Hello,

We run robotics courses in schools. The arms stay ours, and our instructors repair them between lessons. We need a new desktop robot arm with a claw, driven by hobby servos. We want 300 a year, built for under 90 euros each.

Pupils pick pieces off our course mat and set them down elsewhere. The pieces stand upright, are 20 mm across, round or square, at least 20 mm tall and weigh up to 150 g. The marks lie on an arc of 280 mm radius about the arm's turning axis, spread over 70 degrees. Each mark is 30 mm square, so placing within 5 mm will do. A carried piece must stay within 5 degrees of upright.

The base screws to a board with M4 screws and may cover 180 x 100 mm of it; higher parts may overhang. Ten arms travel in one crate, so keep each under 700 g.

The arm must run from the controllers we own. They have four servo outputs with three-pin plugs at 2.54 mm pitch, give 50 Hz pulses, and have a fused and switched 6 V supply good for 10 A. Rooms are between 15 and 35 degrees C.

Claws suffer most. An instructor should change one in two minutes with a hand tool, without taking the arm apart. A failed shoulder or elbow motor should come out without dismantling the links.

The maker is a small 3D-printing workshop. Its beds are 250 mm square, and beyond them it has only a bench drill and hand tools.

Regards

---

**Four outputs, and a piece that must stay upright**

A 150 g piece weighs 1.47 N. The claw takes one output, which leaves three for turning, reach and height. Nothing is left to keep the claw level.

The obvious arm has a motor in each joint. It needs a fifth output for the wrist, and it also overloads the shoulder. At 280 mm the piece alone asks 1.47 N x 0.28 m = 0.41 N m. A 55 g elbow servo 127 mm out adds 0.07. A standard metal-geared servo stalls at 1.08 N m, and I plan on half, 0.54. The remaining 0.06 N m would have to carry two links, a claw and two small servos, so this layout loses.

I choose a palletizer linkage. Both arm servos sit on the turret, on one shoulder axis. The right one turns the main arm. The left one turns a 57 mm crank, and a straight rod carries its motion to an equal tail on the forearm. A second chain, of bent rod, triangle and top rod, ties the wrist to the turret and keeps the claw level without a motor.

The linkage also cuts the torque. The rods take the moment of the claw's overhang, so each servo feels only weight times its own link:

- Shoulder: 1.47 N x 0.135 m x cos 20° = 0.19 N m from the piece.
- Elbow: 1.47 N x 0.147 m = 0.22 N m from the piece.

With the links and claw added I estimate 0.38 and 0.29 N m, both under 0.54.

**Reaching the mat**

The shoulder stands 96 mm up, the main arm is 135 mm and the forearm 147 mm. The jaws' middle lies 93.5 mm ahead of the wrist. The claw's gears hang 17 mm below the wrist, so the wrist stops 17 mm above the board. The jaws then cover heights of about 9 to 18 mm and grip a 20 mm piece from about its middle upward.

With the arm at its lowest angle, 20°, the jaws reach 297 mm at that height. With the forearm at its steepest, 68° down, they reach 271 mm. The 280 mm arc lies between the two.

The controller must keep three limits: arm angle, forearm angle, and the fold between the links, 28° to 146°. The last keeps the straight rod away from its dead points. At a fold of 28° a stalled elbow servo loads the straight rod with 1.08 / (0.057 x sin 28°) = 40 N. The rod is 6 x 5.5 mm with a shallow flute, and it buckles at about 110 N.

**Turning on a ring of balls**

A servo straight under the turret would be simplest, but its shaft would carry the tipping moment. The piece alone makes 0.53 N m of that at the full reach of 363 mm. I put the servo beside the axis instead. The turret runs on twenty-five 6 mm balls in a ring of 61 mm diameter. A 606 bearing centres it, and an M6 screw through the middle sets the preload.

A 25-tooth pinion drives a 55-tooth gear of module 1.375. The servo's 180° becomes 82° at the turret, enough for the 70° asked, and stall torque rises to about 2.1 N m. The gear has teeth on 29 of its 55 places, more than this swing uses. At stall the tooth force is 1.08 / 0.0172 = 63 N.

The price is backlash. The 0.3 mm at the teeth, 37.8 mm from the axis, is 2.2 mm at the mat's arc.

The servo makes the base long, so the housing is a teardrop. Side feet on the drum would make it about 123 mm wide. Set beside the narrowing tail, they keep it to 87 mm.

**A small servo that must hold 150 g**

A 13 g micro servo stalls at 0.2 N m. Driving the fingers directly at half of that, it would press 0.1 / (2 x 0.041) = 1.2 N a jaw. At a friction of 0.3 the two jaws would hold 0.7 N, and the piece would drop.

Gears of 9 and 31 teeth, passing on about 90%, give 0.31 N m at the fingers. Each jaw then presses 3.8 N, and together they hold 2.3 N against 1.47. The finger roots mesh with each other, so one servo moves both. The jaws are toed in 12°, which sets them parallel on a 20 mm piece, and an upright notch cradles round ones.

**Printing all twenty pieces**

The arm has twenty different plastic pieces of its own. Even at 2,000 euros a mould, tooling would add 40,000 / 300 = 133 euros to each arm in the first year, more than the whole arm may cost. So all are filament prints.

PLA is stiff, warps little and softens near 60 °C, so rooms at 35 °C leave it a margin. The longest piece, the forearm, is 215 mm and fits the bed whole. Links are printed lying down, so that the beads run along the bending load. The turret and main arm are hollow to save mass. Rods, fingers and the small gears are solid.

**Pivots without ball bearings**

Bearings at every linkage pivot would add over a dozen bought parts. Eight M4 screws do the work instead, in holes reamed to 4.03 mm by hand, with locknuts eased until each joint moves. The screws measure 3.91 mm over their crests, so each hole has 0.12 mm of play. The claw's weight takes it up always the same way, so the result is a steady droop and not a rattle.

At the shoulder a 4 mm steel pin passes through crank, main arm and the turret's lug. The servo shafts then carry mainly torque.

**Leads**

Four flat leads hang outside and end in three-pin sockets. Three jumper wires with single sockets lengthen the claw's lead, which can instead be drawn through the hollow links. Each servo has a slow-blowing fuse in its supply wire, under a sleeve behind the socket. The claw's sits in the middle jumper wire, at the controller's end, so it stays when the claw is changed; where the wires run through the links, it is soldered in last. A blown fuse needs a soldering iron. The other three fuses leave with their servos, and a new servo comes without one, so each spare must have its fuse soldered in before it is fitted. With everything stalled the arm draws 3 x 2.5 + 0.8 = 8.3 A.

**Assembly and repair**

The order is base servo, bearing plate, pinion, balls, turret and cover. Then come main arm and crank on their pin, the two shoulder servos, the forearm, the levelling rods and the wrist bracket.

The claw is built and tried separately. It drops over a dovetail from above, and one screw, turned with a 5.5 mm spanner, locks it. Each shoulder servo is held by four screws and pulls out sideways from its horn, while the links stay on the pin.

**Check against the brief**

- 150 g payload: met on servo torque and, at a friction of 0.3, on grip; the friction is to be tested.
- Pieces 20 mm across, picked at 280 mm: reach met without the guards named below, with thin margins. At board level the jaws work only between 271 and 297 mm. A gripped piece stands about 2 mm ahead of the claw's plate, so the arm must come down true, and would hit a piece standing 5 mm inside its mark's middle. Coming down closer in and then moving out has to be worked out before release. Pieces taller than about 30 mm also stand up in front of the claw servo, where its lead comes out. So the lead turns left at once, held by a dab of hot glue, and passes them with 1 to 2 mm to spare.
- 70° spread: met, 82°.
- Placing within 5 mm: to be tested. Base backlash takes about 1.1 mm either way.
- Upright within 5°: to be tested. I estimate a droop of 1.1° to 1.7° over the mat and 3.2° at worst.
- Base within 180 x 100 mm: met, 159 x 87 mm with the cover's tab; three 4.5 mm holes take the M4 screws.
- Under 700 g: to be weighed; I expect 520 to 600 g without the guards.
- Four outputs, 6 V, 10 A: met, 8.3 A stalled, with 2.54 mm sockets and servos for 50 Hz pulses. The claw's three single sockets must be put on the right pins.
- 15 to 35 °C: met by the material alone, about 25 °C below softening. A servo holding a load or left stalled heats its seat, which is to be tested. As 6 V x 2.5 A = 15 W soon softens PLA and can burn a hand, and a 10 A fuse lets it pass, each servo has a slow-blowing fuse of its own, not a self-resetting one, which would cool and set the arm moving again unasked; before release, that test must also settle the fuses' ratings.
- Claw change in two minutes: one screw and one plug; to be timed.
- Shoulder and elbow motors out without dismantling the links: met. The base servo is worse, since the turret must come off its 25 loose balls first.
- Workshop limits: met, 215 mm on a 250 mm bed, with holes reamed by hand.
- 300 a year: not shown; the print hours per arm must be set against the workshop's printers.
- 90 euros: not costed; parts, printing, labour and guards must be priced before release. Printing, three equal servos, motorless levelling and plain pivots serve it.

Two more points stay open. There is no brake, so the arm sags when power goes; balancing springs have to be worked out. The limits live in the controller, so a careless program can drive the links together or the claw into the board. The buyer must be asked whether the controllers can enforce them, and a lowest wrist height of 17 mm.

Worse is a pupil's finger between the links: 30 mm from the elbow's pivot, a stalled servo nips it with 1.08 / 0.03 = 36 N. Safety for fingers is therefore missed so far. Before release, guards that the model still lacks must keep fingers out of the elbow's fold and from between the rods; their shape, and what they cost in mass and reach, have to be worked out.

design.py (build123d, millimetres) builds the pieces and their assembly, and ends with product, the parts list, where each made piece names the folder of its shop programs. Its other words: bodies: what moves as one, the first standing still; joins: how the copies of a body hold; joints: a tree, each at 0 in the pose drawn; rattles: tumbles in a closed room; stops: copies that meet at the end of a range; loops: pins that close a linkage; couples: gears, screws, belts and cables; cables: drawn only; order: each copy with the way it comes from, and how far; show: about six seconds of the product at work; stands: false if it is held, hung or bolted down; mounted: what a wall, door or bench holds; yearly: how many are made in a year; spec: the ratings, loads, sizes and flows of such a product; drives: what moves each axis; tools: tool points with their payload. Part 1 of 2:

FILE: design.py
"""Each link is built with x along it, y to the robot's left and z across it, about its first pivot."""
import math

from build123d import *


# Pose
HOUSING_HEADING = -90
BASE_ANGLE = 22  # turret, to the left of the housing's line
ARM_ANGLE = 129  # main arm, above forward
FOREARM_ANGLE = -16
CLAW_ANGLE = 26  # each finger, from shut

# Linkage
SHOULDER_Z = 96
ARM_LENGTH = 135
FOREARM_LENGTH = 147
CRANK_LENGTH = 57  # crank and forearm tail
EAR = (-39, 19)  # turret's ear from the shoulder, and triangle's rear eye from the elbow
TOP = (28, 28)  # triangle's front eye from the elbow, and bracket's eye from the wrist

# Limits for the controller. As on every palletizer the third holds beside the other two; the links meet just beyond it, 26 degrees or more short of a dead point
ARM_LIMITS = (20, ARM_ANGLE)  # low enough for the claw to reach the bench
FOREARM_LIMITS = (-68, 24)
FOLD_LIMITS = (28, 146)  # between the two links: 180 - arm + forearm
ARM_FREE = (180 + FOREARM_LIMITS[1] - FOLD_LIMITS[1], 180 + FOREARM_LIMITS[0] - FOLD_LIMITS[0])  # arm angles at which the forearm has its whole span
CLAW_OPEN = 46  # each finger, at its stop

# Fits
PLAY = 0.3  # between printed faces that slide
PUSH_FIT = 0.2  # across a printed seat that locates a part
# The pivots are reamed for M4 screws (3.91 over the crests) and the 4 mm pin. The claw's weight takes up their play, always the same way:
# it droops 1.1 to 1.7 degrees over the bench, 2 as posed, and 3.2 with the arm right back and the forearm right up.
PIVOT_BORE = 4.03
M3_BORE = 3.03  # reamed, for the fingers' screws
M3_CLEAR = 3.4
M3_HEAD_BORE = 6.2
LEAD_IN = 0.4
NUT_PLAY = 0.25  # across the flats of a pocket
SKIN = 1.8  # over hollows
EDGE = 1.2  # chamfer or round on the links' edges

# Standard parts: ISO 7045 and tapping heads (diameter, height), ISO 4762 heads (diameter, key), nuts (flats, hexagon's height, locknut's height), ISO 7089 washers
PAN_HEAD = {1.7: (3.2, 1.4), 2: (4, 1.6), 2.2: (4.2, 1.8), 2.9: (5.5, 2.4), 3: (5.6, 2.4), 4: (8, 3.1)}
CAP_HEAD = {3: (5.5, 2.5), 6: (10, 5)}
NUT = {3: (5.5, 2.4, 4), 4: (7, 3.2, 5), 6: (10, 5.2, 7)}
WASHER = {4: (4.3, 9, 0.8), 6: (6.4, 12, 1.6)}
BEARING_BORE, BEARING_D, BEARING_W = 6, 17, 6  # 606ZZ
BALL_D, BALLS = 6, 25
PIN_D, PIN_LENGTH = 4, 33

# Standard servo, MG996R class: the ears' underside on z = 0, the output on the z axis, the lead at +x
SERVO_L, SERVO_W = 40.4, 20
SERVO_UP, SERVO_DOWN = 10, 26.7
SERVO_NOSE = 10.1  # output from the nearer end
SERVO_MID = SERVO_NOSE - SERVO_L / 2
SERVO_EARS, SERVO_EAR_T = 54.5, 2.5
SERVO_RIB_W, SERVO_RIB_H = 1.2, 2  # on each ear
SERVO_HOLES = [(SERVO_MID + x * 49.5 / 2, y * 5) for x in (-1, 1) for y in (-1, 1)]
SERVO_CASE_SCREWS = [(SERVO_MID + x * 17.7, y * 7.5) for x in (-1, 1) for y in (-1, 1)]
SERVO_COLLAR = SERVO_UP + 1.6
SERVO_SPLINE = (5.9, 25)  # diameter, teeth
SERVO_TIP = SERVO_COLLAR + 3.8
SERVO_LEAD = (SERVO_NOSE + 3.5, 0, 4 - SERVO_DOWN)  # mouth of the grommet
SERVO_PLAY = 0.5
WINDOW_L, WINDOW_W = 41.2, SERVO_W + SERVO_PLAY  # takes the 40.7 mm case of some makes too
SERVO_PILOT = 2.3
HORN_TOP, HORN_T = SERVO_TIP + 1.2, 2
HORN_HUB_R, HORN_TIP_R, HORN_REACH = 4.2, 2.2, 16.8
HORN_SCREW_X = 14  # the hole that takes the arm horn's screw
DISC_HORN_D, DISC_HORN_HOLES_R = 21, 7.5
HORN_PLAY, HORN_GRIP = 0.05, 0.04  # in its pocket, and on the spline

# Micro servo, MG90S class, laid out like the standard one
MICRO_L, MICRO_W = 22.8, 12.2
MICRO_UP, MICRO_DOWN = 6.3, 18.5
MICRO_NOSE = 6.1
MICRO_MID = MICRO_NOSE - MICRO_L / 2
MICRO_EARS, MICRO_EAR_T = 32.3, 2.5
MICRO_HOLES = [(MICRO_MID + x * 27.8 / 2, 0) for x in (-1, 1)]
MICRO_COLLAR = MICRO_UP + 3.6
MICRO_SPLINE = (4.8, 21)
MICRO_TIP = MICRO_COLLAR + 3
MICRO_LEAD = (MICRO_NOSE, 0, 4 - MICRO_DOWN)
MICRO_HORN_TOP, MICRO_HORN_T = MICRO_TIP + 0.8, 1.5
MICRO_HORN = [(0, 0, 3.5), (8, 0, 2)]  # its arm is trimmed
WIRE_D, SOCKET_PITCH, SOCKET_L = 1.3, 2.54, 14
FUSE_L, FUSE_H = 18, 3.4  # sleeve over the fuse in a supply wire, behind its socket

# Housing
DRUM_R, HOUSING_H, WALL = 42.5, 56, 2.2
TAIL_X, TAIL_HALF = -96, 14
FLANK = math.degrees(math.asin(DRUM_R / math.hypot(TAIL_X, TAIL_HALF)) - math.atan(TAIL_HALF / -TAIL_X))
FOOT_W, FOOT_T, FOOT_HOLE, GUSSET_T, GUSSET_H = 23, 4, 4.5, 3, 19
FRONT_FOOT, SIDE_FOOT, SIDE_FOOT_AT = 16.5, 19, 60
FLOOR, FLOOR_FRONT = 1.2, -36  # under the tail only: the drum is open for the key of the centre screw
POST_HALF, POST_FOOT = 4.8, 24
SPIGOT_D, SPIGOT_H = 6, 1.2  # on the two rear posts
SPIGOT_SLOT = 0.8  # between the centres of the right spigot's slotted socket
BASE_LEAD_EXIT = -60  # bearing of the notch for the base servo's lead
CATCHES = ((46, 0.5), (82, 0.35))  # place along each flank, and how deep it clicks in
CATCH_Z, CATCH_W, CATCH_RAMP = 50, 7, 30
TONGUE_X = -WALL - 0.15  # outer face of the cover's tongues, from the flank

# Base drive
MODULE, PINION_TEETH, GEAR_TEETH, BACKLASH = 1.375, 25, 55, 0.3
PINION_X = -MODULE * (PINION_TEETH + GEAR_TEETH) / 2
GEAR_SECTOR = 29  # teeth that are cut
PLATE_Z, PLATE_TOP = 34.5, 44
PLATE_SCREWS = [(36.8, 0), (-38.5, 22.5), (-38.5, -22.5)]
POST_TURNS = (0, 90 + FLANK, -90 - FLANK)  # each post faces its wall
PLATE_SCREW_Z, PLATE_NUT_Z = PLATE_TOP - 3.2, PLATE_Z - 7.4
SEAT_D, SEAT_DEPTH, RELIEF_D = BEARING_D - 0.07, 4.5, 17.4  # reamed press seat of the bearing, and the reamer's run-out
LIP_BORE, HUB_GAP = 12, 0.2  # of the lip over the bearing, and from its inner ring to the large gear's hub
PLATE_CHANNELS = ((15, 7.2), (24, 7.2), (35.7, 5))  # radius and width
TRACK_R, GROOVE_DEPTH = 30.5, 2
BALL_Z = PLATE_TOP - GROOVE_DEPTH + BALL_D / 2
GEAR_Z, GEAR_T = BALL_Z + BALL_D / 2 - GROOVE_DEPTH, 7
GEAR_SCREWS = [(21, 0), (-21, 0)]
GEAR_NUT_DEPTH = 4.5
CENTRE_NUT_Z = GEAR_Z + GEAR_T - 3.4  # sunk, so that the screw passes its nylon ring
PINION_Z, PINION_T = GEAR_Z + PLAY, 6
PINION_SCREW_SINK, PINION_PILOT = 1.5, 1.7
BASE_SERVO_Z = PINION_Z + HORN_T - HORN_TOP
COVER_T, COVER_FRONT = 1.8, -20
TAB_L, TAB_W = 4, 16  # over the tail, to lift the cover by

# Turret
TURRET_Z = GEAR_Z + GEAR_T
TURRET_R, TURRET_TOP_R = 38.5, 33.5
SKIRT_TOP, DECK_Z, TURRET_TOP = 67, 72, 115.5
CHEEK_Y, CHEEK_FILLET, SEAT_Y = 22.3, 6, 31
GEAR_SCREW_Z = DECK_Z - 6.5
LUG_R, LUG_Y, LUG_GAP, LUG_BLEND = 15, (-12.5, 2.7), 3.5, 2.5
EAR_R, EAR_Y, EAR_SEAT_Y = 6, (-27.5, -19.5), -25

# Main arm
ARM_OUTLINE = [(0, 0, 17), (55, 178, 200), (96, 39, 60), (ARM_LENGTH, 0, 10), (82, 110, -110), (52, 72, -70)]
ARM_LEFT, ARM_WAIST, ARM_HEAD = 10.5, -12.5, -19
HUB_Y = 19.5  # outer faces of the arm's foot and of the crank
ARM_PANELS = [[(45, -14), (59, -14.5), (59, -5.8), (45, -5.3)], [(73, -14.2), (91, -13.7), (91, -7.2), (73, -7.2)]]  # centres of their corners
ARM_CELLS = [[(19, -24), (64, -24), (64, 20), (19, 20)], [(66, -24), (95, -24), (112, -6.6), (112, 20), (66, 20)]]
ARM_WINDOWS = [((17.5, 0), -14, 6), ((65, -10.5), 0, 8), ((116, -0.2), 14, 5)]  # middle, slope and width of the wire way in each wall
WINDOW_Y = (3, -5)  # their sills and eaves
PRONG_Y = 3.5  # inner face of the head's left prong

# Rods
ROD_EYE_R, ROD_W = 5.5, 6
STRAIGHT_ROD_Y, BENT_ROD_Y, TOP_ROD_Y = (16.5, 22), (-19.2, -14.2), (-15.5, -10)
FLUTE = 0.6
BENT_ROD_KNEE, BENT_ROD_OFFSET = 26, 10.5
TOP_ROD_W, TOP_EYE_R, TOP_BOSS_Y = 7.5, 6.2, -19.5
CLEVIS_Y = (ARM_LEFT + PLAY, 26.5)
CRANK_RAMP = (34, 42)  # it clears the turret's cheek, and the outer prong has its whole thickness at the fork's throat
# The locknuts are sunk so far that each screw stands two pitches or more out of its nylon ring
CLEVIS_NUT_Y = CLEVIS_Y[0] + 2.9
REAR_NUT_Y = BENT_ROD_Y[1] - 1
TOP_NUT_Y = TOP_ROD_Y[0] + 0.75
NECK_R, NECK_Y, NECK_ROOT = 4, TOP_ROD_Y[0] - 3.3, 1.6  # of the top rod's rear eye, inside the triangle

# Forearm
BEAM_HALF, FORK_HALF, TONGUE_HALF, ELBOW_LUG_Y = 7, 9.3, 4.5, 28
HATCH = ((-42, 20), (-8, 29.5))  # ends of the slope that carries the forearm plate
HATCH_L, HATCH_W, HATCH_T, DUCT_W, OUTLET_L = 16, 8.4, 1.6, 9.4, 8
HATCH_SCREWS = [(-12, 0), (12, 0)]

# Triangle
TRIANGLE_Y, TRIANGLE_WEB_Y, TRIANGLE_INNER_Y = -23.5, -19.5, -9.5

# Wrist and claw, from the wrist's pivot
BRACKET_HALF, BRACKET_FRONT, BRACKET_BOTTOM = 9.4, 35, -4.7
BRACKET_NUT_Y = BRACKET_HALF - NUT[4][2] - 0.4
RAIL_DEPTH, RAIL_ROOT, RAIL_CREST, RAIL_TOP = 3.5, 5, 7, 14  # dovetail of the quick release
RAIL_PLAY = (0.4, 0.1)  # at the groove's mouth and under its roof
BLOCK_HALF, BLOCK_BACK, BLOCK_FRONT, BLOCK_TOP = 12, BRACKET_FRONT + 0.1, 43.8, 16
LOCK_Z, LOCK_LENGTH, LOCK_NUT_X = 11.5, 6, BLOCK_FRONT - 2.4
CLAW_Z, CLAW_FRONT = (-6, 0.5), 82.4
CLAW_MODULE, FINGER_TEETH, DRIVEN_TEETH, DRIVE_TEETH, CLAW_BACKLASH = 1, 19, 31, 9, 0.2
DRIVE_FORM, DRIVEN_FORM = (25, 0.3, 0.75, 1.2), (25, -0.3, 1, 1)  # stub teeth: pressure angle, shift, addendum, dedendum
FINGER_X, FINGER_Y = 52.5, CLAW_MODULE * FINGER_TEETH / 2
MICRO_X = FINGER_X + math.sqrt((CLAW_MODULE * (DRIVEN_TEETH + DRIVE_TEETH) / 2) ** 2 - FINGER_Y ** 2)
MICRO_Z = CLAW_Z[1] + 1.2
FINGER_Z, FINGER_T, BLADE_T = CLAW_Z[0] - 0.1, 4, 2.2  # the locknuts set the end play
FINGER_L, JAW_L, JAW_T, JAW_H = 45.5, 9, 4, 7.5
JAW_TOE, NOTCH_W, NOTCH_DEPTH = 12, 4, 1  # the faces stand parallel on a 20 mm block, and their notches cradle a round one
HEEL = [(0, 0), (-6, 0), (-8, -7.5), (-8, 0.8 - FINGER_Y), (-7.2, -FINGER_Y), (-4.6, -FINGER_Y), (-3.9, -7.1), (-1, -7)]  # the opening stop, as it lies when the two meet
FINGER_NUT_DEPTH, FINGER_SCREW_Z = 2.6, CLAW_Z[1] - 1
PEGS, PEG, PEG_L = [(0, 3.9), (0, -3.9)], [(-1.3, 0, 1), (1.3, 0, 1)], 2  # oblong, the way the torque pushes them
CLAW_GEAR_Z, DRIVEN_RIM = (-17, -13.2), 11.5
DRIVEN_NUT_Z = FINGER_Z - FINGER_T - 1.4
HORN_TURN, HORN_SCREW_SINK = 50, 1.8  # of the micro horn in the drive gear


def spot(radius, degrees, about=(0, 0)):
    return about[0] + radius * math.cos(math.radians(degrees)), about[1] + radius * math.sin(math.radians(degrees))


def side(y):
    """The sketch plane at y, with x and z as its axes; a positive extrusion runs toward -y."""
    return Plane.XZ.offset(-y)


def contour(circles):
    """The face that a taut band makes round circles (x, y, r), taken anticlockwise; r = 0 is a corner, r < 0 a hollow."""
    spans = []
    for (ax, ay, ar), (bx, by, br) in zip(circles, circles[1:] + circles[:1]):
        out = math.degrees(math.atan2(by - ay, bx - ax) - math.acos((ar - br) / math.hypot(bx - ax, by - ay)))
        spans.append((spot(ar, out, (ax, ay)), spot(br, out, (bx, by)), out))
    edges = []
    for (x, y, r), (_, arrive, before), (leave, reach, after) in zip(circles, spans[-1:] + spans, spans):
        if r:
            sweep = (after - before) % 360 if r > 0 else -((before - after) % 360)
            edges.append(Edge.make_three_point_arc(arrive, spot(r, before + sweep / 2, (x, y)), leave))
        edges.append(Edge.make_line(leave, reach))
    return Face(Wire(edges))


def corners(*points):
    """A polygon's face, facing up whichever way its corners run."""
    face = Face(Wire.make_polygon(points))
    return face if face.normal_at().Z > 0 else Face(Wire.make_polygon(points[::-1]))


def gear(module, teeth, backlash, first=0.0, count=None, rim=None, form=(20, 0, 1, 1.25)):
    """An involute wheel with a tooth at the angle first; with count, a sector of teeth and a plain rim."""
    pressure, shift, addendum, dedendum = math.radians(form[0]), *form[1:]
    pitch = module * teeth / 2
    base, root, tip = pitch * math.cos(pressure), pitch + (shift - dedendum) * module, pitch + (shift + addendum) * module
    start = max(base, root)

    def roll(r):
        return math.degrees(math.tan(math.acos(base / r)) - math.acos(base / r))

    def half(r):
        angle = 90 / teeth + math.degrees((shift * module * math.tan(pressure) - backlash / 4) / pitch) + roll(pitch) - roll(max(r, base))
        return angle * max(base / r, 1) if shift > 0 else angle  # a shifted pinion's teeth keep their width to the root

    edges, step = [], 360 / teeth
    for k in range(count or teeth):
        at = first + k * step
        rise, fall = ([spot(r, at + way * half(r)) for r in (start, (start + tip) / 2, tip)] for way in (-1, 1))
        flanks = [Edge.make_three_point_arc(*rise), Edge.make_line(rise[2], fall[2]), Edge.make_three_point_arc(*fall[::-1])]
        if start > root:
            flanks = [Edge.make_line(spot(root, at - half(root)), rise[0]), *flanks, Edge.make_line(fall[0], spot(root, at + half(root)))]
        edges += flanks
        if not count or k < count - 1:
            edges.append(Edge.make_line(spot(root, at + half(root)), spot(root, at + step - half(root))))
    if count:
        last = first + (count - 1) * step
        a, b = last + step - half(root), first + 360 - step + half(root)
        edges += [Edge.make_line(spot(root, last + half(root)), spot(root, a)), Edge.make_line(spot(root, a), spot(rim, a)),
                  Edge.make_three_point_arc(spot(rim, a), spot(rim, (a + b) / 2), spot(rim, b)),
                  Edge.make_line(spot(rim, b), spot(root, b)), Edge.make_line(spot(root, b), spot(root, first - half(root)))]
    return Face(Wire(edges))


def spline(d, teeth):
    return corners(*[spot(d / 2 - 0.3 * (k % 2), 180 * k / teeth) for k in range(2 * teeth)])


def hexagon(flats, turn=0):
    return corners(*[spot(flats / math.sqrt(3), turn + 60 * k) for k in range(6)])


def pocket(d, turn=0):
    return hexagon(NUT[d][0] + NUT_PLAY, turn)


def grown(circles, by):
    return [(x, y, r + by) for x, y, r in circles]


def across(face, y0, y1, mode=Mode.ADD, at=(0, 0)):
    """Extrudes an outline in x and z from y0 to y1."""
    return extrude(side(max(y0, y1)) * Pos(*at) * face, amount=abs(y1 - y0), dir=(0, -1, 0), mode=mode)


def upright(face, z0, z1, mode=Mode.ADD, at=(0, 0)):
    """Extrudes an outline in x and y from z0 to z1."""
    return extrude(Pos(*at, min(z0, z1)) * face, amount=abs(z1 - z0), dir=(0, 0, 1), mode=mode)


def disc(r):
    return Face(Wire.make_circle(r))


def oblong(length, width):
    return Face.make_rect(length, width)


def bore(at, y0, y1):
    """A pivot's bore from y0 to y1, with a lead-in at each mouth."""
    r = PIVOT_BORE / 2
    section = corners((0, y0), (r + LEAD_IN, y0), (r, y0 + LEAD_IN), (r, y1 - LEAD_IN), (r + LEAD_IN, y1), (0, y1))
    add(Pos(at[0], 0, at[1]) * Solid.revolve(section, 360, Axis.Y), mode=Mode.SUBTRACT)


def rims(part):
    """The edges round a link's two sides: all that don't run straight across it."""
    return [e for e in part.edges() if not (e.geom_type == GeomType.LINE and abs(e.tangent_at().Y) > 0.999)]


def on_side(part, y):
    return part.edges().filter_by(lambda e: abs(e.bounding_box().min.Y - y) < 0.01 and abs(e.bounding_box().max.Y - y) < 0.01)


def on_level(part, z):
    return part.edges().filter_by(lambda e: abs(e.bounding_box().min.Z - z) < 0.01 and abs(e.bounding_box().max.Z - z) < 0.01)


def teardrop(inset):
    """The housing's plan, so far inside its outer wall."""
    corner = 1.5 if inset == 0 else 0.5
    x = TAIL_X + inset + corner
    y = (DRUM_R - inset - corner + x * math.sin(math.radians(FLANK))) / math.cos(math.radians(FLANK))
    return contour([(0, 0, DRUM_R - inset), (x, y, corner), (x, -y, corner)])


def on_flank(hand, along, z=0):
    """A place on the left (1) or right (-1) flank of the housing, with x pointing outward."""
    return Rot(0, 0, hand * (90 + FLANK)) * Pos(DRUM_R, hand * along, z)


def foot(reach):
    with BuildPart() as part:
        across(corners((-2, 0), (reach, 0), (reach, FOOT_T + 1), (-2, GUSSET_H + 1)), -FOOT_W / 2, FOOT_W / 2)
        with BuildSketch() as plan:
            with Locations((reach - 20, 0)):
                RectangleRounded(40, FOOT_W, 2)
        extrude(amount=GUSSET_H + 1, mode=Mode.INTERSECT)
        with BuildSketch(Plane.YZ):
            with Locations((0, FOOT_T + GUSSET_H)):
                RectangleRounded(FOOT_W - 2 * GUSSET_T, 2 * GUSSET_H, 0.9)
        extrude(amount=reach + 1, both=True, mode=Mode.SUBTRACT)
        slope = part.faces().filter_by(lambda f: f.geom_type == GeomType.PLANE and 0.1 < f.normal_at().Z < 0.95)
        fillet(slope.edges().filter_by(GeomType.LINE).filter_by(lambda e: e.length > 10), 0.8)
        upright(disc(FOOT_HOLE / 2), 0, FOOT_T, Mode.SUBTRACT, at=(reach - 8.5, 0))
    return part.part


def catch(barb, grow=0.0):
    """The bead on a tongue of the cover, or with grow the recess that it clicks into."""
    root, crest = TONGUE_X - 0.2, barb - WALL + grow
    ramp = (crest - root) / math.tan(math.radians(CATCH_RAMP))
    ridge = corners((root, -1.6 - grow), (crest, -0.3 - grow), (crest, 0.2), (root, 0.2 + ramp))
    width = CATCH_W - 2 + 8 * grow
    return Solid.extrude(side(width / 2) * ridge, (0, -width, 0))


def make_housing():
    with BuildPart() as housing:
        upright(teardrop(0), 0, HOUSING_H)
        add(Pos(DRUM_R, 0) * foot(FRONT_FOOT))
        for hand in (1, -1):
            add(on_flank(hand, SIDE_FOOT_AT) * foot(SIDE_FOOT))
        upright(teardrop(WALL), FLOOR, HOUSING_H, Mode.SUBTRACT)
        upright(teardrop(WALL) & Pos(FLOOR_FRONT + DRUM_R, 0) * oblong(2 * DRUM_R, 2 * DRUM_R), 0, FLOOR, Mode.SUBTRACT)
        chamfer(housing.faces().sort_by(Axis.Z)[-1].edges(), 0.5)
        # a corbel and two pillars seat the servo's ears, and locate its case along the gears' line of centres;
        # its lead drops between the pillars, whose webs take the tooth force to the flanks
        front, back = (PINION_X + SERVO_MID + end * (SERVO_L + PUSH_FIT) / 2 for end in (1, -1))
        across(corners((back, BASE_SERVO_Z), (back, BASE_SERVO_Z - 10), (TAIL_X + 1, BASE_SERVO_Z - 21), (TAIL_X + 1, BASE_SERVO_Z)), -8, 8)
        flank = (DRUM_R - WALL / 2 + front * math.sin(math.radians(FLANK))) / math.cos(math.radians(FLANK))
        for hand in (1, -1):
            upright(oblong(7.4, 6), FLOOR, BASE_SERVO_Z, at=(front + 3.7, hand * 5.5))
            web = corners((hand * 8, FLOOR), (hand * flank, FLOOR), (hand * flank, 12), (hand * 8, BASE_SERVO_Z - 4))
            extrude(Plane.YZ.offset(front) * web, amount=1.7, dir=(1, 0, 0))
        chamfer([e for e in on_level(housing.part, BASE_SERVO_Z) if min(abs(e.center().X - x) for x in (front, back)) < 0.01], LEAD_IN)
        for x, y in SERVO_HOLES:
            upright(disc(SERVO_PILOT / 2), BASE_SERVO_Z - 9, BASE_SERVO_Z, Mode.SUBTRACT, at=(PINION_X + x, y))
        # corbels for the bearing plate, each with a nut slid in from the side
        for (x, y), outward in zip(PLATE_SCREWS, POST_TURNS):
            post = Pos(x, y) * Rot(0, 0, outward)
            reach = DRUM_R - WALL + 0.5 - x * math.cos(math.radians(outward)) - y * math.sin(math.radians(outward))
            section = corners((-4, PLATE_Z), (-4, POST_FOOT), (reach, POST_FOOT - 1.2 * (reach + 4)), (reach, PLATE_Z))
            extrude(post * (Plane.XZ * section), amount=POST_HALF, both=True)
            if outward:
                upright(disc(SPIGOT_D / 2), PLATE_Z, PLATE_Z + SPIGOT_H, at=(x, y))
                chamfer(on_level(housing.part, PLATE_Z + SPIGOT_H).sort_by_distance((x, y, PLATE_Z))[0], 0.3)
            upright(disc(M3_CLEAR / 2), PLATE_NUT_Z - 3.2, PLATE_NUT_Z, Mode.SUBTRACT, at=(x, y))
            for room in (pocket(3), Pos(-3, 0) * oblong(6, NUT[3][0] + NUT_PLAY)):
                upright(post * room, PLATE_NUT_Z - PLAY, PLATE_NUT_Z + NUT[3][1], Mode.SUBTRACT)
            # the hole above the nut starts as a slot, then a square, so that each layer bridges
            roof = PLATE_NUT_Z + NUT[3][1]
            upright(post * oblong(M3_CLEAR, NUT[3][0] + NUT_PLAY), roof, roof + 0.35, Mode.SUBTRACT)
            upright(post * oblong(M3_CLEAR, M3_CLEAR), roof, roof + 0.7, Mode.SUBTRACT)
            upright(disc(M3_CLEAR / 2 - 0.05), roof, PLATE_Z + SPIGOT_H, Mode.SUBTRACT, at=(x, y))
        for hand in (1, -1):
            for along, barb in CATCHES:
                add(on_flank(hand, along, CATCH_Z) * catch(barb, 0.15), mode=Mode.SUBTRACT)
        # notch for the lead and its socket
        upright(Rot(0, 0, BASE_LEAD_EXIT) * Pos(DRUM_R, 0) * oblong(10, 9), 0, 3.2, Mode.SUBTRACT)
    return housing.part


def groove(z):
    """The ball track with its middle at z."""
    with Locations((0, 0, z)):
        Torus(TRACK_R, BALL_D / 2 + 0.1, mode=Mode.SUBTRACT)


def make_bearing_plate():
    height = PLATE_TOP - PLATE_Z
    with BuildPart() as plate:
        with BuildSketch():
            add(teardrop(WALL + PLAY))
            with Locations((-43.5, 0)):
                Rectangle(60, 80, align=(Align.MAX, Align.CENTER), mode=Mode.SUBTRACT)
            with Locations((PINION_X, 0)):
                Circle(20.3, mode=Mode.SUBTRACT)
        extrude(amount=height)
        fillet(plate.edges().filter_by(Axis.Z).filter_by(lambda e: e.center().X < -43), 1.5)
        groove(BALL_Z - PLATE_Z + 0.1)
        # gabled channels lighten it from below, and six ribs across them carry the centre screw's pull
        with BuildPart(mode=Mode.SUBTRACT):
            with BuildSketch(Plane.XZ):
                for r, width in PLATE_CHANNELS:
                    half, ridge = width / 2, height - 1.5
                    add(corners((r - half, 0), (r + half, 0), (r + half, ridge - half), (r, ridge), (r - half, ridge - half)))
            revolve(axis=Axis.Z)
            for turn in (0, 60, 120):
                upright(Rot(0, 0, turn) * oblong(2 * DRUM_R, 2.2), 0, height, Mode.SUBTRACT)
            # it stays solid at the front screw and beside the pinion
            upright(oblong(2 * DRUM_R, 2 * POST_HALF + 2) - disc(TRACK_R), 0, height, Mode.SUBTRACT)
            upright(Pos(PINION_X, 0) * disc(24), 0, height, Mode.SUBTRACT)
        # seat for the 606 bearing, from below against a lip 3.5 thick that bears all round its outer ring
        upright(disc(SEAT_D / 2), 0, BEARING_W, Mode.SUBTRACT)
        chamfer(on_level(plate.part, 0).filter_by(GeomType.CIRCLE).sort_by_distance((0, 0, 0))[0], LEAD_IN)
        upright(disc(RELIEF_D / 2), SEAT_DEPTH, BEARING_W, Mode.SUBTRACT)
        upright(disc(LIP_BORE / 2), BEARING_W, height, Mode.SUBTRACT)
        # sockets for the housing's spigots, which fix the gears' centre distance. The left one is round; the right one and its screw's hole
        # are slotted along the line between the two, so that both spigots go in however the prints shrink
        front, left, right = PLATE_SCREWS
        r, head_r = (SPIGOT_D + PUSH_FIT) / 2, M3_HEAD_BORE / 2 - 0.1
        flank, apex = [(r + LEAD_IN, 0), (r, LEAD_IN), (r, SPIGOT_H + 0.2)], (0, SPIGOT_H + 0.2 + r)
        ends = [(right[0], right[1] + end * SPIGOT_SLOT / 2) for end in (-1, 1)]
        across(corners(*flank, apex, *[(-x, z) for x, z in flank[::-1]]), ends[0][1], ends[1][1], Mode.SUBTRACT, (right[0], 0))
        with Locations(left, *ends):
            add(Solid.revolve(Plane.XZ * corners((0, 0), *flank, apex), 360, Axis.Z), mode=Mode.SUBTRACT)
        for radius, floor in ((M3_CLEAR / 2, 0), (head_r, PLATE_SCREW_Z - PLATE_Z)):
            for at in (front, left):
                upright(disc(radius), floor, height, Mode.SUBTRACT, at)
            upright(contour([(*end, radius) for end in ends]), floor, height, Mode.SUBTRACT)
        upright(oblong(6, 2 * head_r), PLATE_SCREW_Z - PLATE_Z, height, Mode.SUBTRACT, at=(front[0] + 3, 0))
    return plate.part


def make_drive_cover():
    with BuildPart() as cover:
        with BuildSketch():
            add(teardrop(0))
            with Locations((TAIL_X, 0)):
                RectangleRounded(2 * TAB_L, TAB_W, 2)
            with Locations((COVER_FRONT, 0)):
                Rectangle(100, 100, align=(Align.MIN, Align.CENTER), mode=Mode.SUBTRACT)
            Circle(TURRET_R + 0.8, mode=Mode.SUBTRACT)
            with Locations(*[(x, y) for x in (-47, -54) for y in (-11, 11)]):
                SlotOverall(16, 2.5, rotation=90, mode=Mode.SUBTRACT)
        extrude(amount=COVER_T)
        chamfer(cover.faces().sort_by(Axis.Z)[-1].outer_wire().edges(), 0.5)
        # four stout tongues click into the housing's flanks, as the lid bows along its layers
        tip = CATCH_Z - HOUSING_H - 1.6
        tongue = corners((TONGUE_X, 0), (TONGUE_X, tip), (TONGUE_X - 1.4, tip), (TONGUE_X - 3, 0))
        for hand in (1, -1):
            for along, barb in CATCHES:
                extrude(on_flank(hand, along) * (Plane.XZ * tongue), amount=CATCH_W / 2, both=True)
                add(on_flank(hand, along, CATCH_Z - HOUSING_H) * catch(barb))
    return cover.part


def make_pinion():
    """Four tapping screws come up through the horn and bite through its whole web."""
    with BuildPart() as pinion:
        upright(gear(MODULE, PINION_TEETH, BACKLASH, first=180 / PINION_TEETH), 0, PINION_T)
        upright(disc((DISC_HORN_D + PUSH_FIT) / 2), 0, HORN_T, Mode.SUBTRACT)
        chamfer(on_level(pinion.part, 0).sort_by_distance((0, 0, 0))[0], LEAD_IN)
        with Locations((0, 0, PINION_T)):
            CounterBoreHole(M3_CLEAR / 2, M3_HEAD_BORE / 2, PINION_SCREW_SINK)
            with PolarLocations(DISC_HORN_HOLES_R, 4):
                Hole(PINION_PILOT / 2)
    return pinion.part


def make_large_gear():
    with BuildPart() as wheel:
        first = 180 - (GEAR_SECTOR - 1) / 2 * 360 / GEAR_TEETH
        upright(gear(MODULE, GEAR_TEETH, BACKLASH, first, GEAR_SECTOR, TURRET_R), 0, GEAR_T)
        groove(BALL_Z - GEAR_Z - 0.1)
        # pockets between hub and ball track
        with BuildSketch(Plane.XY.offset(SKIN)):
            Circle(TRACK_R - 3.5)
            Circle(8, mode=Mode.SUBTRACT)
            for turn, rib in ((0, 9), (60, SKIN), (120, SKIN)):
                Rectangle(2 * TRACK_R, rib, rotation=turn, mode=Mode.SUBTRACT)
        extrude(amount=GEAR_T, mode=Mode.SUBTRACT)
        # the centre screw is run in until the turret stops rocking on its balls; if it is tightened further, the hub lands on the bearing's inner ring
        upright(disc(4.8), PLATE_Z + BEARING_W + HUB_GAP - GEAR_Z, 0)
        upright(disc(3.1), -GEAR_T, GEAR_T, Mode.SUBTRACT)
        upright(pocket(6), CENTRE_NUT_Z - GEAR_Z, GEAR_T, Mode.SUBTRACT)
        for at in GEAR_SCREWS:
            upright(disc(M3_CLEAR / 2), 0, GEAR_T, Mode.SUBTRACT, at)
            upright(pocket(3), 0, GEAR_NUT_DEPTH, Mode.SUBTRACT, at)
    return wheel.part


def turret_cells():
    """The hollows of the turret's disc and of the cheeks' feet, with roofs steep enough to need no supports"""
    floor, roof = TURRET_Z + 1.4, DECK_Z - 1
    with BuildPart() as cells:
        for hand in (1, -1):
            near, far = hand * 4.8, hand * (CHEEK_Y - 0.8)
            eaves = roof - abs(far - near) / 2
            section = corners((near, floor), (far, floor), (far, eaves), ((near + far) / 2, roof), (near, eaves))
            extrude(Plane.YZ * section, amount=TURRET_R, both=True)
            for end in (1, -1):
                near, far = hand * (CHEEK_Y + SKIN - 0.4), hand * TURRET_R
                section = corners((near, floor), (far, floor), (far, DECK_Z + 7), (near + hand * 3, DECK_Z + 19), (near, DECK_Z + 16))
                extrude(Plane.YZ.offset(end * (SERVO_W / 2 + SKIN + 0.2)) * section, amount=9.5, dir=(end, 0, 0))
        with BuildSketch(Plane.XZ):
            add(corners((8, TURRET_Z), (TURRET_R - SKIN, TURRET_Z), (TURRET_R - SKIN, SKIRT_TOP), (TURRET_TOP_R - SKIN, TURRET_TOP), (8, TURRET_TOP)))
        revolve(axis=Axis.Z, mode=Mode.INTERSECT)
    return cells.part


def make_turret():
    """About the base axis, at its working height."""
    servo_z = SHOULDER_Z + SERVO_MID
    with BuildPart() as turret:
        with BuildSketch(Plane.XZ):
            add(corners((0, TURRET_Z), (TURRET_R, TURRET_Z), (TURRET_R, SKIRT_TOP), (TURRET_TOP_R, TURRET_TOP), (0, TURRET_TOP)))
        revolve(axis=Axis.Z)
        with BuildSketch(Plane.YZ):
            with Locations((0, DECK_Z + 30)):
                RectangleRounded(2 * CHEEK_Y, 60, CHEEK_FILLET)
        extrude(amount=TURRET_R + 1, both=True, mode=Mode.SUBTRACT)
        with BuildSketch(side(TURRET_R)):
            add(contour([(-TURRET_R, TURRET_Z, 0), (TURRET_R, TURRET_Z, 0), (TURRET_R, 90, 0), (19, TURRET_TOP - 5, 5), (-19, TURRET_TOP - 5, 5), (-TURRET_R, 90, 0)]))
        extrude(amount=2 * TURRET_R, mode=Mode.INTERSECT)
        # the deck's edge and both rims of each cheek are rounded
        outer = turret.edges().filter_by(lambda e: (e @ 0.5).Z > DECK_Z - 0.01 and math.hypot((e @ 0.5).X, (e @ 0.5).Y) > TURRET_TOP_R - 0.01)
        inner = [e for y in (-CHEEK_Y, CHEEK_Y) for e in on_side(turret.part, y) if (e @ 0.5).Z > SHOULDER_Z]
        fillet(outer + inner, 1.5)
        # ear of the levelling rod, on the right cheek
        eye = (EAR[0], SHOULDER_Z + EAR[1])
        with BuildPart():
            across(contour([(*eye, EAR_R), (-52, 85, -23), (-27, 78, 0), (-13, 78, 0), (-13, TURRET_TOP, 0), (-17, TURRET_TOP + 20, -20)]), EAR_Y[0], -CHEEK_Y)
            across(disc(EAR_R), *EAR_Y, at=eye)
        across(disc(4.2), EAR_Y[0], EAR_SEAT_Y, Mode.SUBTRACT, eye)
        bore(eye, EAR_SEAT_Y, EAR_Y[1])
        # twin lug for the shoulder pin
        gap = sum(LUG_Y) / 2 - LUG_GAP / 2, sum(LUG_Y) / 2 + LUG_GAP / 2
        with BuildPart() as lug:
            across(contour([(0, SHOULDER_Z, LUG_R), (-LUG_R + 2, DECK_Z, 0), (LUG_R - 2, DECK_Z, 0)]), *LUG_Y)
            fillet([e for y in LUG_Y for e in on_side(lug.part, y) if e.center().Z > DECK_Z + 1], 1.5)
            across(oblong(2 * LUG_R + 2, 30), *gap, Mode.SUBTRACT, (0, SHOULDER_Z - 9 + 15))
        fillet(on_level(turret.part, DECK_Z).filter_by(lambda e: abs((e @ 0.5).X) < LUG_R and LUG_Y[0] - 0.1 < (e @ 0.5).Y < LUG_Y[1] + 0.1), LUG_BLEND)
        bore((0, SHOULDER_Z), LUG_Y[0], gap[0])
        bore((0, SHOULDER_Z), gap[1], LUG_Y[1])
        # seats and windows of the two standard servos
        for hand in (1, -1):
            across(oblong(WINDOW_W, 70), hand * SEAT_Y, hand * 45, Mode.SUBTRACT, (0, servo_z - SERVO_EARS / 2 - SERVO_PLAY + 35))
            across(oblong(WINDOW_W, WINDOW_L), hand * (SEAT_Y + SERVO_EAR_T - SERVO_UP - 0.4), hand * 45, Mode.SUBTRACT, (0, servo_z))
            sill, lintel = DECK_Z + 4, servo_z + WINDOW_L / 2
            across(oblong(WINDOW_W, lintel - sill), hand * (CHEEK_Y - 2), hand * 45, Mode.SUBTRACT, (0, (sill + lintel) / 2))
            across(oblong(SERVO_RIB_W + 0.8, SERVO_EARS), hand * (SEAT_Y - SERVO_RIB_H - PLAY), hand * SEAT_Y, Mode.SUBTRACT, (0, servo_z))  # for the ears' ribs
            for up, x in SERVO_HOLES:
                across(disc(SERVO_PILOT / 2), hand * (CHEEK_Y + 1), hand * SEAT_Y, Mode.SUBTRACT, (x, SHOULDER_Z + up))
        add(turret_cells(), mode=Mode.SUBTRACT)
        # trap for the centre locknut, and the large gear's screws
        upright(pocket(6), TURRET_Z, CENTRE_NUT_Z + NUT[6][2] + 0.5, Mode.SUBTRACT)
        upright(disc(3.3), TURRET_Z, TURRET_Z + NUT[6][2] + 3, Mode.SUBTRACT)
        with Locations(*[(x, y, DECK_Z) for x, y in GEAR_SCREWS]):
            CounterBoreHole(M3_CLEAR / 2, M3_HEAD_BORE / 2, DECK_Z - GEAR_SCREW_Z, DECK_Z - TURRET_Z)
    return turret.part


HORN_OUTLINE = [(0, 0, HORN_HUB_R), (HORN_REACH, 0, HORN_TIP_R)]
HORN_Y = SEAT_Y + SERVO_EAR_T - HORN_TOP  # floor of the horn pockets


def horn_seat(hand, inner):
    """The pocket of an arm horn on the left (1) or right (-1), with a lead-in, and the pilot of its screw through to the face at inner."""
    across(contour(grown(HORN_OUTLINE, HORN_PLAY)), hand * HORN_Y, hand * HUB_Y, Mode.SUBTRACT)
    loft([side(hand * (HUB_Y + k * LEAD_IN)) * contour(grown(HORN_OUTLINE, HORN_PLAY + (k + 1) * LEAD_IN)) for k in (-1, 1)], mode=Mode.SUBTRACT)
    across(disc(0.65), inner, hand * HORN_Y, Mode.SUBTRACT, (HORN_SCREW_X, 0))


def make_main_arm():
    with BuildPart() as arm:
        across(contour(ARM_OUTLINE), -HUB_Y, ARM_LEFT)
        # the right side is waisted between foot and head
        upright(contour([(-20, -30, 0), (150, -30, 0), (150, ARM_HEAD, 0), (116, ARM_HEAD + 20, -20), (90, ARM_WAIST - 25, 25),
                         (46, ARM_WAIST - 25, 25), (22, -HUB_Y + 12, -12), (-20, -HUB_Y, 0)]), -40, 40, Mode.SUBTRACT)
        fillet([e for e in rims(arm.part) if e.center().Y < ARM_WAIST + 0.1 and e.bounding_box().size.Z < 36 and not
                (e.geom_type == GeomType.LINE and abs(e.tangent_at().Z) > 0.999)], 1.8)
        chamfer(on_side(arm.part, ARM_LEFT), EDGE)
        for panel in ARM_PANELS:
            dish = [side(y) * contour([(x, z, r) for x, z in panel]) for y, r in ((ARM_WAIST + 1, 2.5), (ARM_WAIST - 1, 5.5))]
            loft(dish, mode=Mode.SUBTRACT)
        # two cells, with a wire way through the rib and out into both forks; its windows are gabled, so that no support grows inside
        for cell in ARM_CELLS:
            across(contour(grown(ARM_OUTLINE, -2)) & corners(*cell), ARM_WAIST + 1 + SKIN, ARM_LEFT - SKIN, Mode.SUBTRACT)
        sill, eaves = WINDOW_Y
        for middle, slope, width in ARM_WINDOWS:
            window = corners((sill, -width / 2), (sill, width / 2), (eaves, width / 2), (eaves - 0.55 * width, 0), (eaves, -width / 2))
            extrude(Pos(middle[0], 0, middle[1]) * Rot(0, -slope, 0) * (Plane.YZ * window), amount=8, both=True, mode=Mode.SUBTRACT)
        # fork over the turret's lug, and fork for the forearm
        across(oblong(36, 60), LUG_Y[0] - PLAY, LUG_Y[1] + PLAY, Mode.SUBTRACT, (-2, 0))
        across(corners((104, -24), (121, -3), (123, 15), (150, 15), (150, -24)), ARM_WAIST, PRONG_Y, Mode.SUBTRACT)
        # its throat lets the forearm fold to 28 degrees from the arm
        across(corners((98, -24), (119, -2.5), (121.5, 15), (130, 15), (130, -24)), -BEAM_HALF - 1, PRONG_Y, Mode.SUBTRACT)
        across(disc(7), ARM_WAIST, -BEAM_HALF - PLAY, at=(ARM_LENGTH, 0))
        horn_seat(-1, LUG_Y[0] - PLAY)
        bore((0, 0), -HORN_Y, LUG_Y[0] - PLAY)
        bore((0, 0), LUG_Y[1] + PLAY, ARM_LEFT)
        bore((ARM_LENGTH, 0), ARM_HEAD, -BEAM_HALF - PLAY)
        bore((ARM_LENGTH, 0), PRONG_Y, ARM_LEFT)
    return arm.part


def clevis(x):
    """Bore and nut pocket of a fork round the straight rod"""
    across(pocket(4), CLEVIS_Y[0] - 4, CLEVIS_NUT_Y, Mode.SUBTRACT, (x, 0))
    bore((x, 0), CLEVIS_NUT_Y, STRAIGHT_ROD_Y[0] - PLAY)
    bore((x, 0), STRAIGHT_ROD_Y[1] + PLAY, CLEVIS_Y[1])


def make_crank():
    inner, outer = CLEVIS_Y
    with BuildPart() as crank:
        across(contour([(0, 0, 9), (CRANK_LENGTH, 0, 6.2)]), inner, outer)
        upright(corners((-20, HUB_Y), (CRANK_RAMP[0], HUB_Y), (CRANK_RAMP[1], outer), (-20, outer)), -20, 20, Mode.SUBTRACT)
        with BuildPart() as hub:
            across(disc(14.5), inner, HUB_Y - 2.5)
            fillet(on_side(hub.part, HUB_Y - 2.5), EDGE)
            across(disc(12.5), inner, HUB_Y)
            fillet(on_side(hub.part, HUB_Y), EDGE)
        # the fork's throat slopes on one side, where the rod lies when the arm is stretched out
        across(corners((10, -10), (10, 10), (-14, 10), (-14, -4.2), (-24, -10)), STRAIGHT_ROD_Y[0] - PLAY, STRAIGHT_ROD_Y[1] + PLAY, Mode.SUBTRACT, (CRANK_LENGTH, 0))
        horn_seat(1, inner)
        bore((0, 0), inner, HORN_Y)
        clevis(CRANK_LENGTH)
    return crank.part


def rod_outline(length, eye, width):
    """Two eyes that blend into a bar."""
    blend = 12
    x, z = math.sqrt((eye + blend + 0.05) ** 2 - (width / 2 + blend) ** 2), width / 2 + blend
    return contour([(0, 0, eye), (x, -z, -blend), (length - x, -z, -blend), (length, 0, eye), (length - x, z, -blend), (x, z, -blend)])


def flute(length, width, y0, y1):
    across(contour([(14, 0, width / 2 - 1.3), (length - 14, 0, width / 2 - 1.3)]), y0, y1, Mode.SUBTRACT)


def make_straight_rod():
    with BuildPart() as rod:
        across(rod_outline(ARM_LENGTH, ROD_EYE_R, ROD_W), *STRAIGHT_ROD_Y)
        chamfer(rims(rod.part), LEAD_IN)
        flute(ARM_LENGTH, ROD_W, STRAIGHT_ROD_Y[1] - FLUTE, STRAIGHT_ROD_Y[1])
        for x in (0, ARM_LENGTH):
            bore((x, 0), *STRAIGHT_ROD_Y)
    return rod.part


def make_bent_rod():
    """It bows backward to clear the main arm."""
    knee, far, z, half = BENT_ROD_KNEE + 2, ARM_LENGTH - BENT_ROD_KNEE - 2, BENT_ROD_OFFSET - 10, ROD_W / 2
    with BuildPart() as rod:
        across(contour([(0, 0, ROD_EYE_R), (13.2, -5.4, -8), (knee, z, half - 10), (far, z, half - 10), (ARM_LENGTH - 13.2, -5.4, -8), (ARM_LENGTH, 0, ROD_EYE_R),
                        (ARM_LENGTH - 4.9, 13.4, -8), (far, z, half + 10), (knee, z, half + 10), (4.9, 13.4, -8)]), *BENT_ROD_Y)
        chamfer(rims(rod.part), LEAD_IN)
        across(pocket(4), REAR_NUT_Y, BENT_ROD_Y[1], Mode.SUBTRACT, (ARM_LENGTH, 0))
        bore((0, 0), *BENT_ROD_Y)
        bore((ARM_LENGTH, 0), BENT_ROD_Y[0], REAR_NUT_Y)
    return rod.part


def neck_root(play=0.0):
    """The cone that joins the top rod's neck to its eye, round the nut's pocket, or with play its room in the triangle"""
    face, rise = TOP_ROD_Y[0], NECK_ROOT + play * math.sqrt(2)
    return Solid.revolve(corners((0, face), (NECK_R + rise, face), (NECK_R, face - rise), (0, face - rise)), 360, Axis.Y)


def make_top_rod():
    with BuildPart() as rod:
        across(rod_outline(FOREARM_LENGTH, TOP_EYE_R, TOP_ROD_W), *TOP_ROD_Y)
        chamfer(rims(rod.part), LEAD_IN)
        across(disc(TOP_EYE_R - LEAD_IN - 0.1), TOP_BOSS_Y, TOP_ROD_Y[0], at=(FOREARM_LENGTH, 0))
        across(disc(NECK_R), NECK_Y, TOP_ROD_Y[0])
        chamfer(on_side(rod.part, NECK_Y), LEAD_IN)
        add(neck_root())
        flute(FOREARM_LENGTH, TOP_ROD_W, TOP_ROD_Y[0], TOP_ROD_Y[0] + FLUTE)
        across(pocket(4), TOP_NUT_Y, TOP_ROD_Y[1], Mode.SUBTRACT)  # the nut is sunk to pass the forearm
        bore((0, 0), NECK_Y, TOP_NUT_Y)
        bore((FOREARM_LENGTH, 0), TOP_BOSS_Y, TOP_ROD_Y[1])
    return rod.part


HATCH_ANGLE = math.degrees(math.atan2(HATCH[1][1] - HATCH[0][1], HATCH[1][0] - HATCH[0][0]))
HATCH_PLACE = Pos((HATCH[0][0] + HATCH[1][0]) / 2, 0, (HATCH[0][1] + HATCH[1][1]) / 2) * Rot(0, -HATCH_ANGLE, 0)


def make_forearm():
    tail, fork = -CRANK_LENGTH, FOREARM_LENGTH - 31
    with BuildPart() as forearm:
        # beam, tapering to the wrist
        beam = contour([(0, 0, 9), (58, -94, -100), (fork + 7, 5.6, 0), (fork + 7, 19.6, 0), (22, -29.5, 60), (*HATCH[1], 0), (*HATCH[0], 0), (-44, 9, 0), (-26, -13, -18)])
        across(beam, -BEAM_HALF, BEAM_HALF)
        chamfer([e for e in rims(forearm.part) if e.center().Z > 21 and e.center().X > HATCH[1][0]], 2.5)
        chamfer([e for y in (-BEAM_HALF, BEAM_HALF) for e in on_side(forearm.part, y) if 40 < e.center().X < fork and e.center().Z < 7], 0.8)
        # wrist fork
        with BuildPart() as head:
            across(contour([(fork, 5.6, 0), (fork + 2, -14.4, -20), (FOREARM_LENGTH, 0, 5), (131, 12.6, 6), (fork, 20.4, 0)]), -FORK_HALF, FORK_HALF)
            upright(corners((fork, -BEAM_HALF + 2), (fork + 7, -FORK_HALF), (160, -FORK_HALF), (160, FORK_HALF), (fork + 7, FORK_HALF), (fork, BEAM_HALF - 2)), -10, 30, Mode.INTERSECT)
            fillet([e for y in (-FORK_HALF, FORK_HALF) for e in on_side(head.part, y) if e.center().X > fork + 7.1], 0.8)
        across(corners((133, -10), (160, -10), (160, 20), (143, 20), (140, 12), (137, 6)), -TONGUE_HALF - PLAY, TONGUE_HALF + PLAY, Mode.SUBTRACT)
        # outer lug of the elbow and tail, on the left, where the beam keeps its square edge
        across(beam & corners((tail, -12), (40, -12), (40, 12), (tail, 12)), 0, BEAM_HALF)
        with BuildPart():
            across(contour([(0, 0, 9), (20, -0.5, 0), (40, 4.4, 0), (40, 10, 0), (6, 6, 10), (-40, 7, 6), (tail, 0, 6.2), (-38, -11, -15), (-26, -13.5, -18)]), BEAM_HALF, ELBOW_LUG_Y)
            upright(corners((40, BEAM_HALF), (40, ARM_LEFT + 2.5), (12, ELBOW_LUG_Y), (-13, ELBOW_LUG_Y), (-16, CLEVIS_Y[1]), (tail - 8, CLEVIS_Y[1]), (tail - 8, CLEVIS_Y[0]),
                            (-48, CLEVIS_Y[0]), (-43, BEAM_HALF)), -20, 30, Mode.INTERSECT)
        across(corners((tail - 9, -12), (-25, -12), (-25, -4), (tail + 9, 6), (tail + 9, 16), (tail - 9, 16)), STRAIGHT_ROD_Y[0] - PLAY, STRAIGHT_ROD_Y[1] + PLAY, Mode.SUBTRACT)
        across(contour([(-39, 8.5, 2), (-13, 8.5, 2), (-11, 10.5, 2)]), ARM_LEFT + 2.5, ELBOW_LUG_Y, Mode.SUBTRACT)
        # room for the main arm's left prong
        across(contour([(0, 0, 11.2), (-26, -14, 0), (52, -14, 0), (52, -1, 0), (34, 6.2, 0), (17, 9.8, 0)]), PRONG_Y - PLAY, ARM_LEFT + PLAY, Mode.SUBTRACT)
        # wire duct from the fork to the hatch; under the hatch an outlet passes a lead and its socket down to the main arm's wire way
        across(corners((-33, 13), (18, 13), (36, 8.4), (fork + 6, 7.6), (143, 4), (143, 10), (fork + 13, 15.8), (fork, 17.2), (24, 27.4), (-7, 26.6), (-9, 21.5), (-33, 15.5)),
               -DUCT_W / 2, DUCT_W / 2, Mode.SUBTRACT)
        add(HATCH_PLACE * Pos(0, 0, -4) * Box(HATCH_L, HATCH_W, 9, mode=Mode.PRIVATE), mode=Mode.SUBTRACT)
        add(HATCH_PLACE * Pos(0, 0, -18) * Box(OUTLET_L, HATCH_W, 22, mode=Mode.PRIVATE), mode=Mode.SUBTRACT)
        for x, y in HATCH_SCREWS:
            add(HATCH_PLACE * Pos(x, y, -3.5) * Cylinder(0.85, 8, mode=Mode.PRIVATE), mode=Mode.SUBTRACT)
        bore((0, 0), -BEAM_HALF, PRONG_Y - PLAY)
        bore((0, 0), ARM_LEFT + PLAY, ELBOW_LUG_Y)
        bore((FOREARM_LENGTH, 0), -FORK_HALF, -TONGUE_HALF - PLAY)
        bore((FOREARM_LENGTH, 0), TONGUE_HALF + PLAY, FORK_HALF)
        clevis(tail)
    return forearm.part


def make_forearm_plate():
    """Lid of the forearm's wire duct"""
    with BuildPart() as plate:
        with BuildSketch():
            RectangleRounded(2 * HATCH_L, 2 * BEAM_HALF - 1, 2)
            with Locations(*HATCH_SCREWS):
                Circle(1.2, mode=Mode.SUBTRACT)
        extrude(amount=HATCH_T)
        chamfer(plate.faces().sort_by(Axis.Z)[-1].outer_wire().edges(), 0.5)
        upright(oblong(HATCH_L - PLAY, HATCH_W - PLAY), -1.2, 0)
    return plate.part

def make_triangle():
    outline = [(0, 0, 7.5), (28, 1, -18.5), (*TOP, TOP_EYE_R), (16, 37.5, -8), (-30, 46, -22), (*EAR, EAR_R), (-40, -17, -29.5)]
    with BuildPart() as triangle:
        across(contour(outline), TRIANGLE_Y, TRIANGLE_INNER_Y)
        chamfer(on_side(triangle.part, TRIANGLE_Y), 0.8)
        # it is thin where the main arm's prong and the two rods swing
        across(disc(12), TRIANGLE_WEB_Y, TRIANGLE_INNER_Y, Mode.SUBTRACT)
        across(corners((-60, -20), (30, -20), (30, 7), (-18, 7), (-30, 17), (-30, 40), (-60, 40)), TRIANGLE_WEB_Y, TRIANGLE_INNER_Y, Mode.SUBTRACT)
        across(contour([(-22, 19, 2.5), (-14, 13, 2.5), (-1, -2, -16), (11, 17.5, 2), (14.5, 24, 2.5)]), TRIANGLE_WEB_Y - 1.5, TRIANGLE_INNER_Y, Mode.SUBTRACT)
        across(contour([(*TOP, TOP_EYE_R + 0.8), (TOP[0] + 4, TOP[1] - 14, 4), (TOP[0] + 14, TOP[1], 4), (TOP[0] - 3, TOP[1] + 8, 4)]), TOP_ROD_Y[0] - PLAY, TRIANGLE_INNER_Y, Mode.SUBTRACT)
        bore((0, 0), TRIANGLE_Y, TRIANGLE_WEB_Y)
        bore(EAR, TRIANGLE_Y, TRIANGLE_WEB_Y)
        across(disc(NECK_R + PLAY), NECK_Y - PLAY, TOP_ROD_Y[0], Mode.SUBTRACT, TOP)
        add(shifted(TOP) * neck_root(PLAY), mode=Mode.SUBTRACT)
        bore(TOP, TRIANGLE_Y, NECK_Y - PLAY)
    return triangle.part


def dovetail(play=0.0):
    back, front = BRACKET_FRONT - 0.01, BRACKET_FRONT + RAIL_DEPTH + play
    return corners((back, -RAIL_ROOT - play), (front, -RAIL_CREST - 1.5 * play), (front, RAIL_CREST + 1.5 * play), (back, RAIL_ROOT + play))


def make_wrist_bracket():
    with BuildPart() as bracket:
        across(contour([(0, 0, -BRACKET_BOTTOM), (BRACKET_FRONT, BRACKET_BOTTOM, 0), (TOP[0], TOP[1], BRACKET_FRONT - TOP[0]), (-4.5, 26.6, -22)]), -BRACKET_HALF, BRACKET_HALF)
        fillet(on_side(bracket.part, -BRACKET_HALF) + on_side(bracket.part, BRACKET_HALF), 0.8)
        for hand in (1, -1):
            upright(corners((-10, hand * TONGUE_HALF), (11, hand * TONGUE_HALF), (21, hand * BRACKET_HALF), (21, hand * 12), (-10, hand * 12)), -10, 40, Mode.SUBTRACT)
        upright(dovetail(), BRACKET_BOTTOM, RAIL_TOP)
        chamfer(on_level(bracket.part, RAIL_TOP).filter_by(lambda e: e.center().X > BRACKET_FRONT + 1), LEAD_IN)
        # wire passage
        sill = BLOCK_TOP + 0.5
        across(corners((8, sill), (40, sill), (40, 23.5), (20, 23.5), (17, 26), (8, 26)), -TONGUE_HALF + 0.5, TONGUE_HALF - 0.5, Mode.SUBTRACT)
        across(pocket(4), BRACKET_NUT_Y, BRACKET_HALF, Mode.SUBTRACT, TOP)
        bore((0, 0), -TONGUE_HALF, TONGUE_HALF)
        bore(TOP, -BRACKET_HALF, BRACKET_NUT_Y)
    return bracket.part


def make_claw_base():
    low, high = CLAW_Z
    with BuildPart() as base:
        upright(contour([(BLOCK_BACK + 1, -BLOCK_HALF + 1, 1), (FINGER_X, -FINGER_Y, 5), (CLAW_FRONT - 5, -4, 5), (CLAW_FRONT - 5, 4, 5), (FINGER_X, FINGER_Y, 5), (BLOCK_BACK + 1, BLOCK_HALF - 1, 1)]), low, high)
        with BuildPart() as block:
            upright(contour([(BLOCK_BACK + 1, -BLOCK_HALF + 1, 1), (BLOCK_FRONT - 2.5, -BLOCK_HALF + 2.5, 2.5), (BLOCK_FRONT - 2.5, BLOCK_HALF - 2.5, 2.5), (BLOCK_BACK + 1, BLOCK_HALF - 1, 1)]), high, BLOCK_TOP)
            chamfer(on_level(block.part, BLOCK_TOP), 0.6)
        # the finished claw drops over the bracket's dovetail until the groove's roof rests on it, so that its load keeps it seated
        loft([Pos(0, 0, z) * dovetail(play) for z, play in zip((low, RAIL_TOP), RAIL_PLAY)], mode=Mode.SUBTRACT)
        # the lock screw bears on the rail's crest and draws the flanks tight; its nut goes in from the groove
        seat = Plane.YZ.offset(LOCK_NUT_X) * Pos(0, LOCK_Z)
        extrude(seat * pocket(3), amount=LOCK_NUT_X - BRACKET_FRONT, dir=(-1, 0, 0), mode=Mode.SUBTRACT)
        extrude(seat * disc(M3_CLEAR / 2), amount=BLOCK_FRONT - LOCK_NUT_X, dir=(1, 0, 0), mode=Mode.SUBTRACT)
        # seat and window of the micro servo; the window fixes the gears' centre distance
        upright(oblong(MICRO_EARS + 0.7, MICRO_W + SERVO_PLAY), MICRO_Z - MICRO_EAR_T, high, Mode.SUBTRACT, (MICRO_X + MICRO_MID, 0))
        upright(oblong(MICRO_L + PUSH_FIT, MICRO_W + PUSH_FIT), low, high, Mode.SUBTRACT, (MICRO_X + MICRO_MID, 0))
        for x, y in MICRO_HOLES:
            upright(disc(0.65), low, high, Mode.SUBTRACT, (MICRO_X + x, y))
        for hand in (1, -1):
            upright(disc(M3_BORE / 2), low, high, Mode.SUBTRACT, (FINGER_X, hand * FINGER_Y))
        upright(contour([(FINGER_X, y, M3_HEAD_BORE / 2) for y in (-FINGER_Y, FINGER_Y)]), FINGER_SCREW_Z, high, Mode.SUBTRACT)
    return base.part


def finger(hand):
    """A finger shut, about its pivot, with its top face on z = 0; hand is 1 for the left one and -1 for the right."""
    step = 360 / FINGER_TEETH
    grip, setback = -FINGER_Y + 0.1, JAW_L * math.tan(math.radians(JAW_TOE))
    with BuildPart() as part:
        upright(gear(CLAW_MODULE, FINGER_TEETH, CLAW_BACKLASH, -90 - (3 if hand > 0 else 2.5) * step, 5, 6.3), -FINGER_T, 0)
        upright(Rot(0, 0, -CLAW_OPEN) * corners(*HEEL), -FINGER_T, 0)
        upright(contour([(0, 0, 6), (15.9, -11, -9), (FINGER_L - JAW_L, grip + setback, 0), (FINGER_L - 1, grip + JAW_T - 1, 1), (16, -13, 18)]), -FINGER_T, 0)
        across(corners((12, -FINGER_T), (FINGER_L - JAW_L - 4, -BLADE_T), (FINGER_L + 1, -BLADE_T), (FINGER_L + 1, -FINGER_T)), -15, 15, Mode.SUBTRACT)
        # jaw, toed in, with an upright notch
        jaw = corners((0, 0), (0, JAW_T), (-JAW_L, JAW_T + setback), (-JAW_L, setback))
        upright(jaw, -BLADE_T, JAW_H, at=(FINGER_L, grip))
        notch = Rot(0, 0, -JAW_TOE) * corners((-NOTCH_W, -NOTCH_DEPTH), (NOTCH_W, -NOTCH_DEPTH), (0, NOTCH_DEPTH))
        upright(notch, -BLADE_T, JAW_H, Mode.SUBTRACT, (FINGER_L - JAW_L / 2, grip + setback / 2))
        upright(disc(M3_BORE / 2), -FINGER_T, 0, Mode.SUBTRACT)
        if hand > 0:
            for at in PEGS:
                upright(contour(grown(PEG, 0.1)), -FINGER_T, PEG_L + PLAY - FINGER_T, Mode.SUBTRACT, at)
        else:
            upright(pocket(3), -FINGER_T, FINGER_NUT_DEPTH - FINGER_T, Mode.SUBTRACT)
            mirror(about=Plane.XZ, mode=Mode.REPLACE)
    return part.part


def make_left_finger():
    return finger(1)


def make_right_finger():
    return finger(-1)


MESH_ANGLE = math.degrees(math.atan2(-FINGER_Y, MICRO_X - FINGER_X))  # from the left finger's pivot to the micro servo's output


def make_driven_gear():
    low, high = CLAW_GEAR_Z
    hub = FINGER_Z - FINGER_T
    with BuildPart() as wheel:
        upright(gear(CLAW_MODULE, DRIVEN_TEETH, CLAW_BACKLASH, MESH_ANGLE - CLAW_ANGLE - 3 * 360 / DRIVEN_TEETH, 8, DRIVEN_RIM, DRIVEN_FORM), low, high)
        upright(disc(6.3), high, hub)
        for at in PEGS:
            upright(contour(PEG), hub, hub + PEG_L, at=at)
        upright(disc(M3_BORE / 2), low, hub, Mode.SUBTRACT)
        upright(pocket(3), low, DRIVEN_NUT_Z, Mode.SUBTRACT)
    return wheel.part
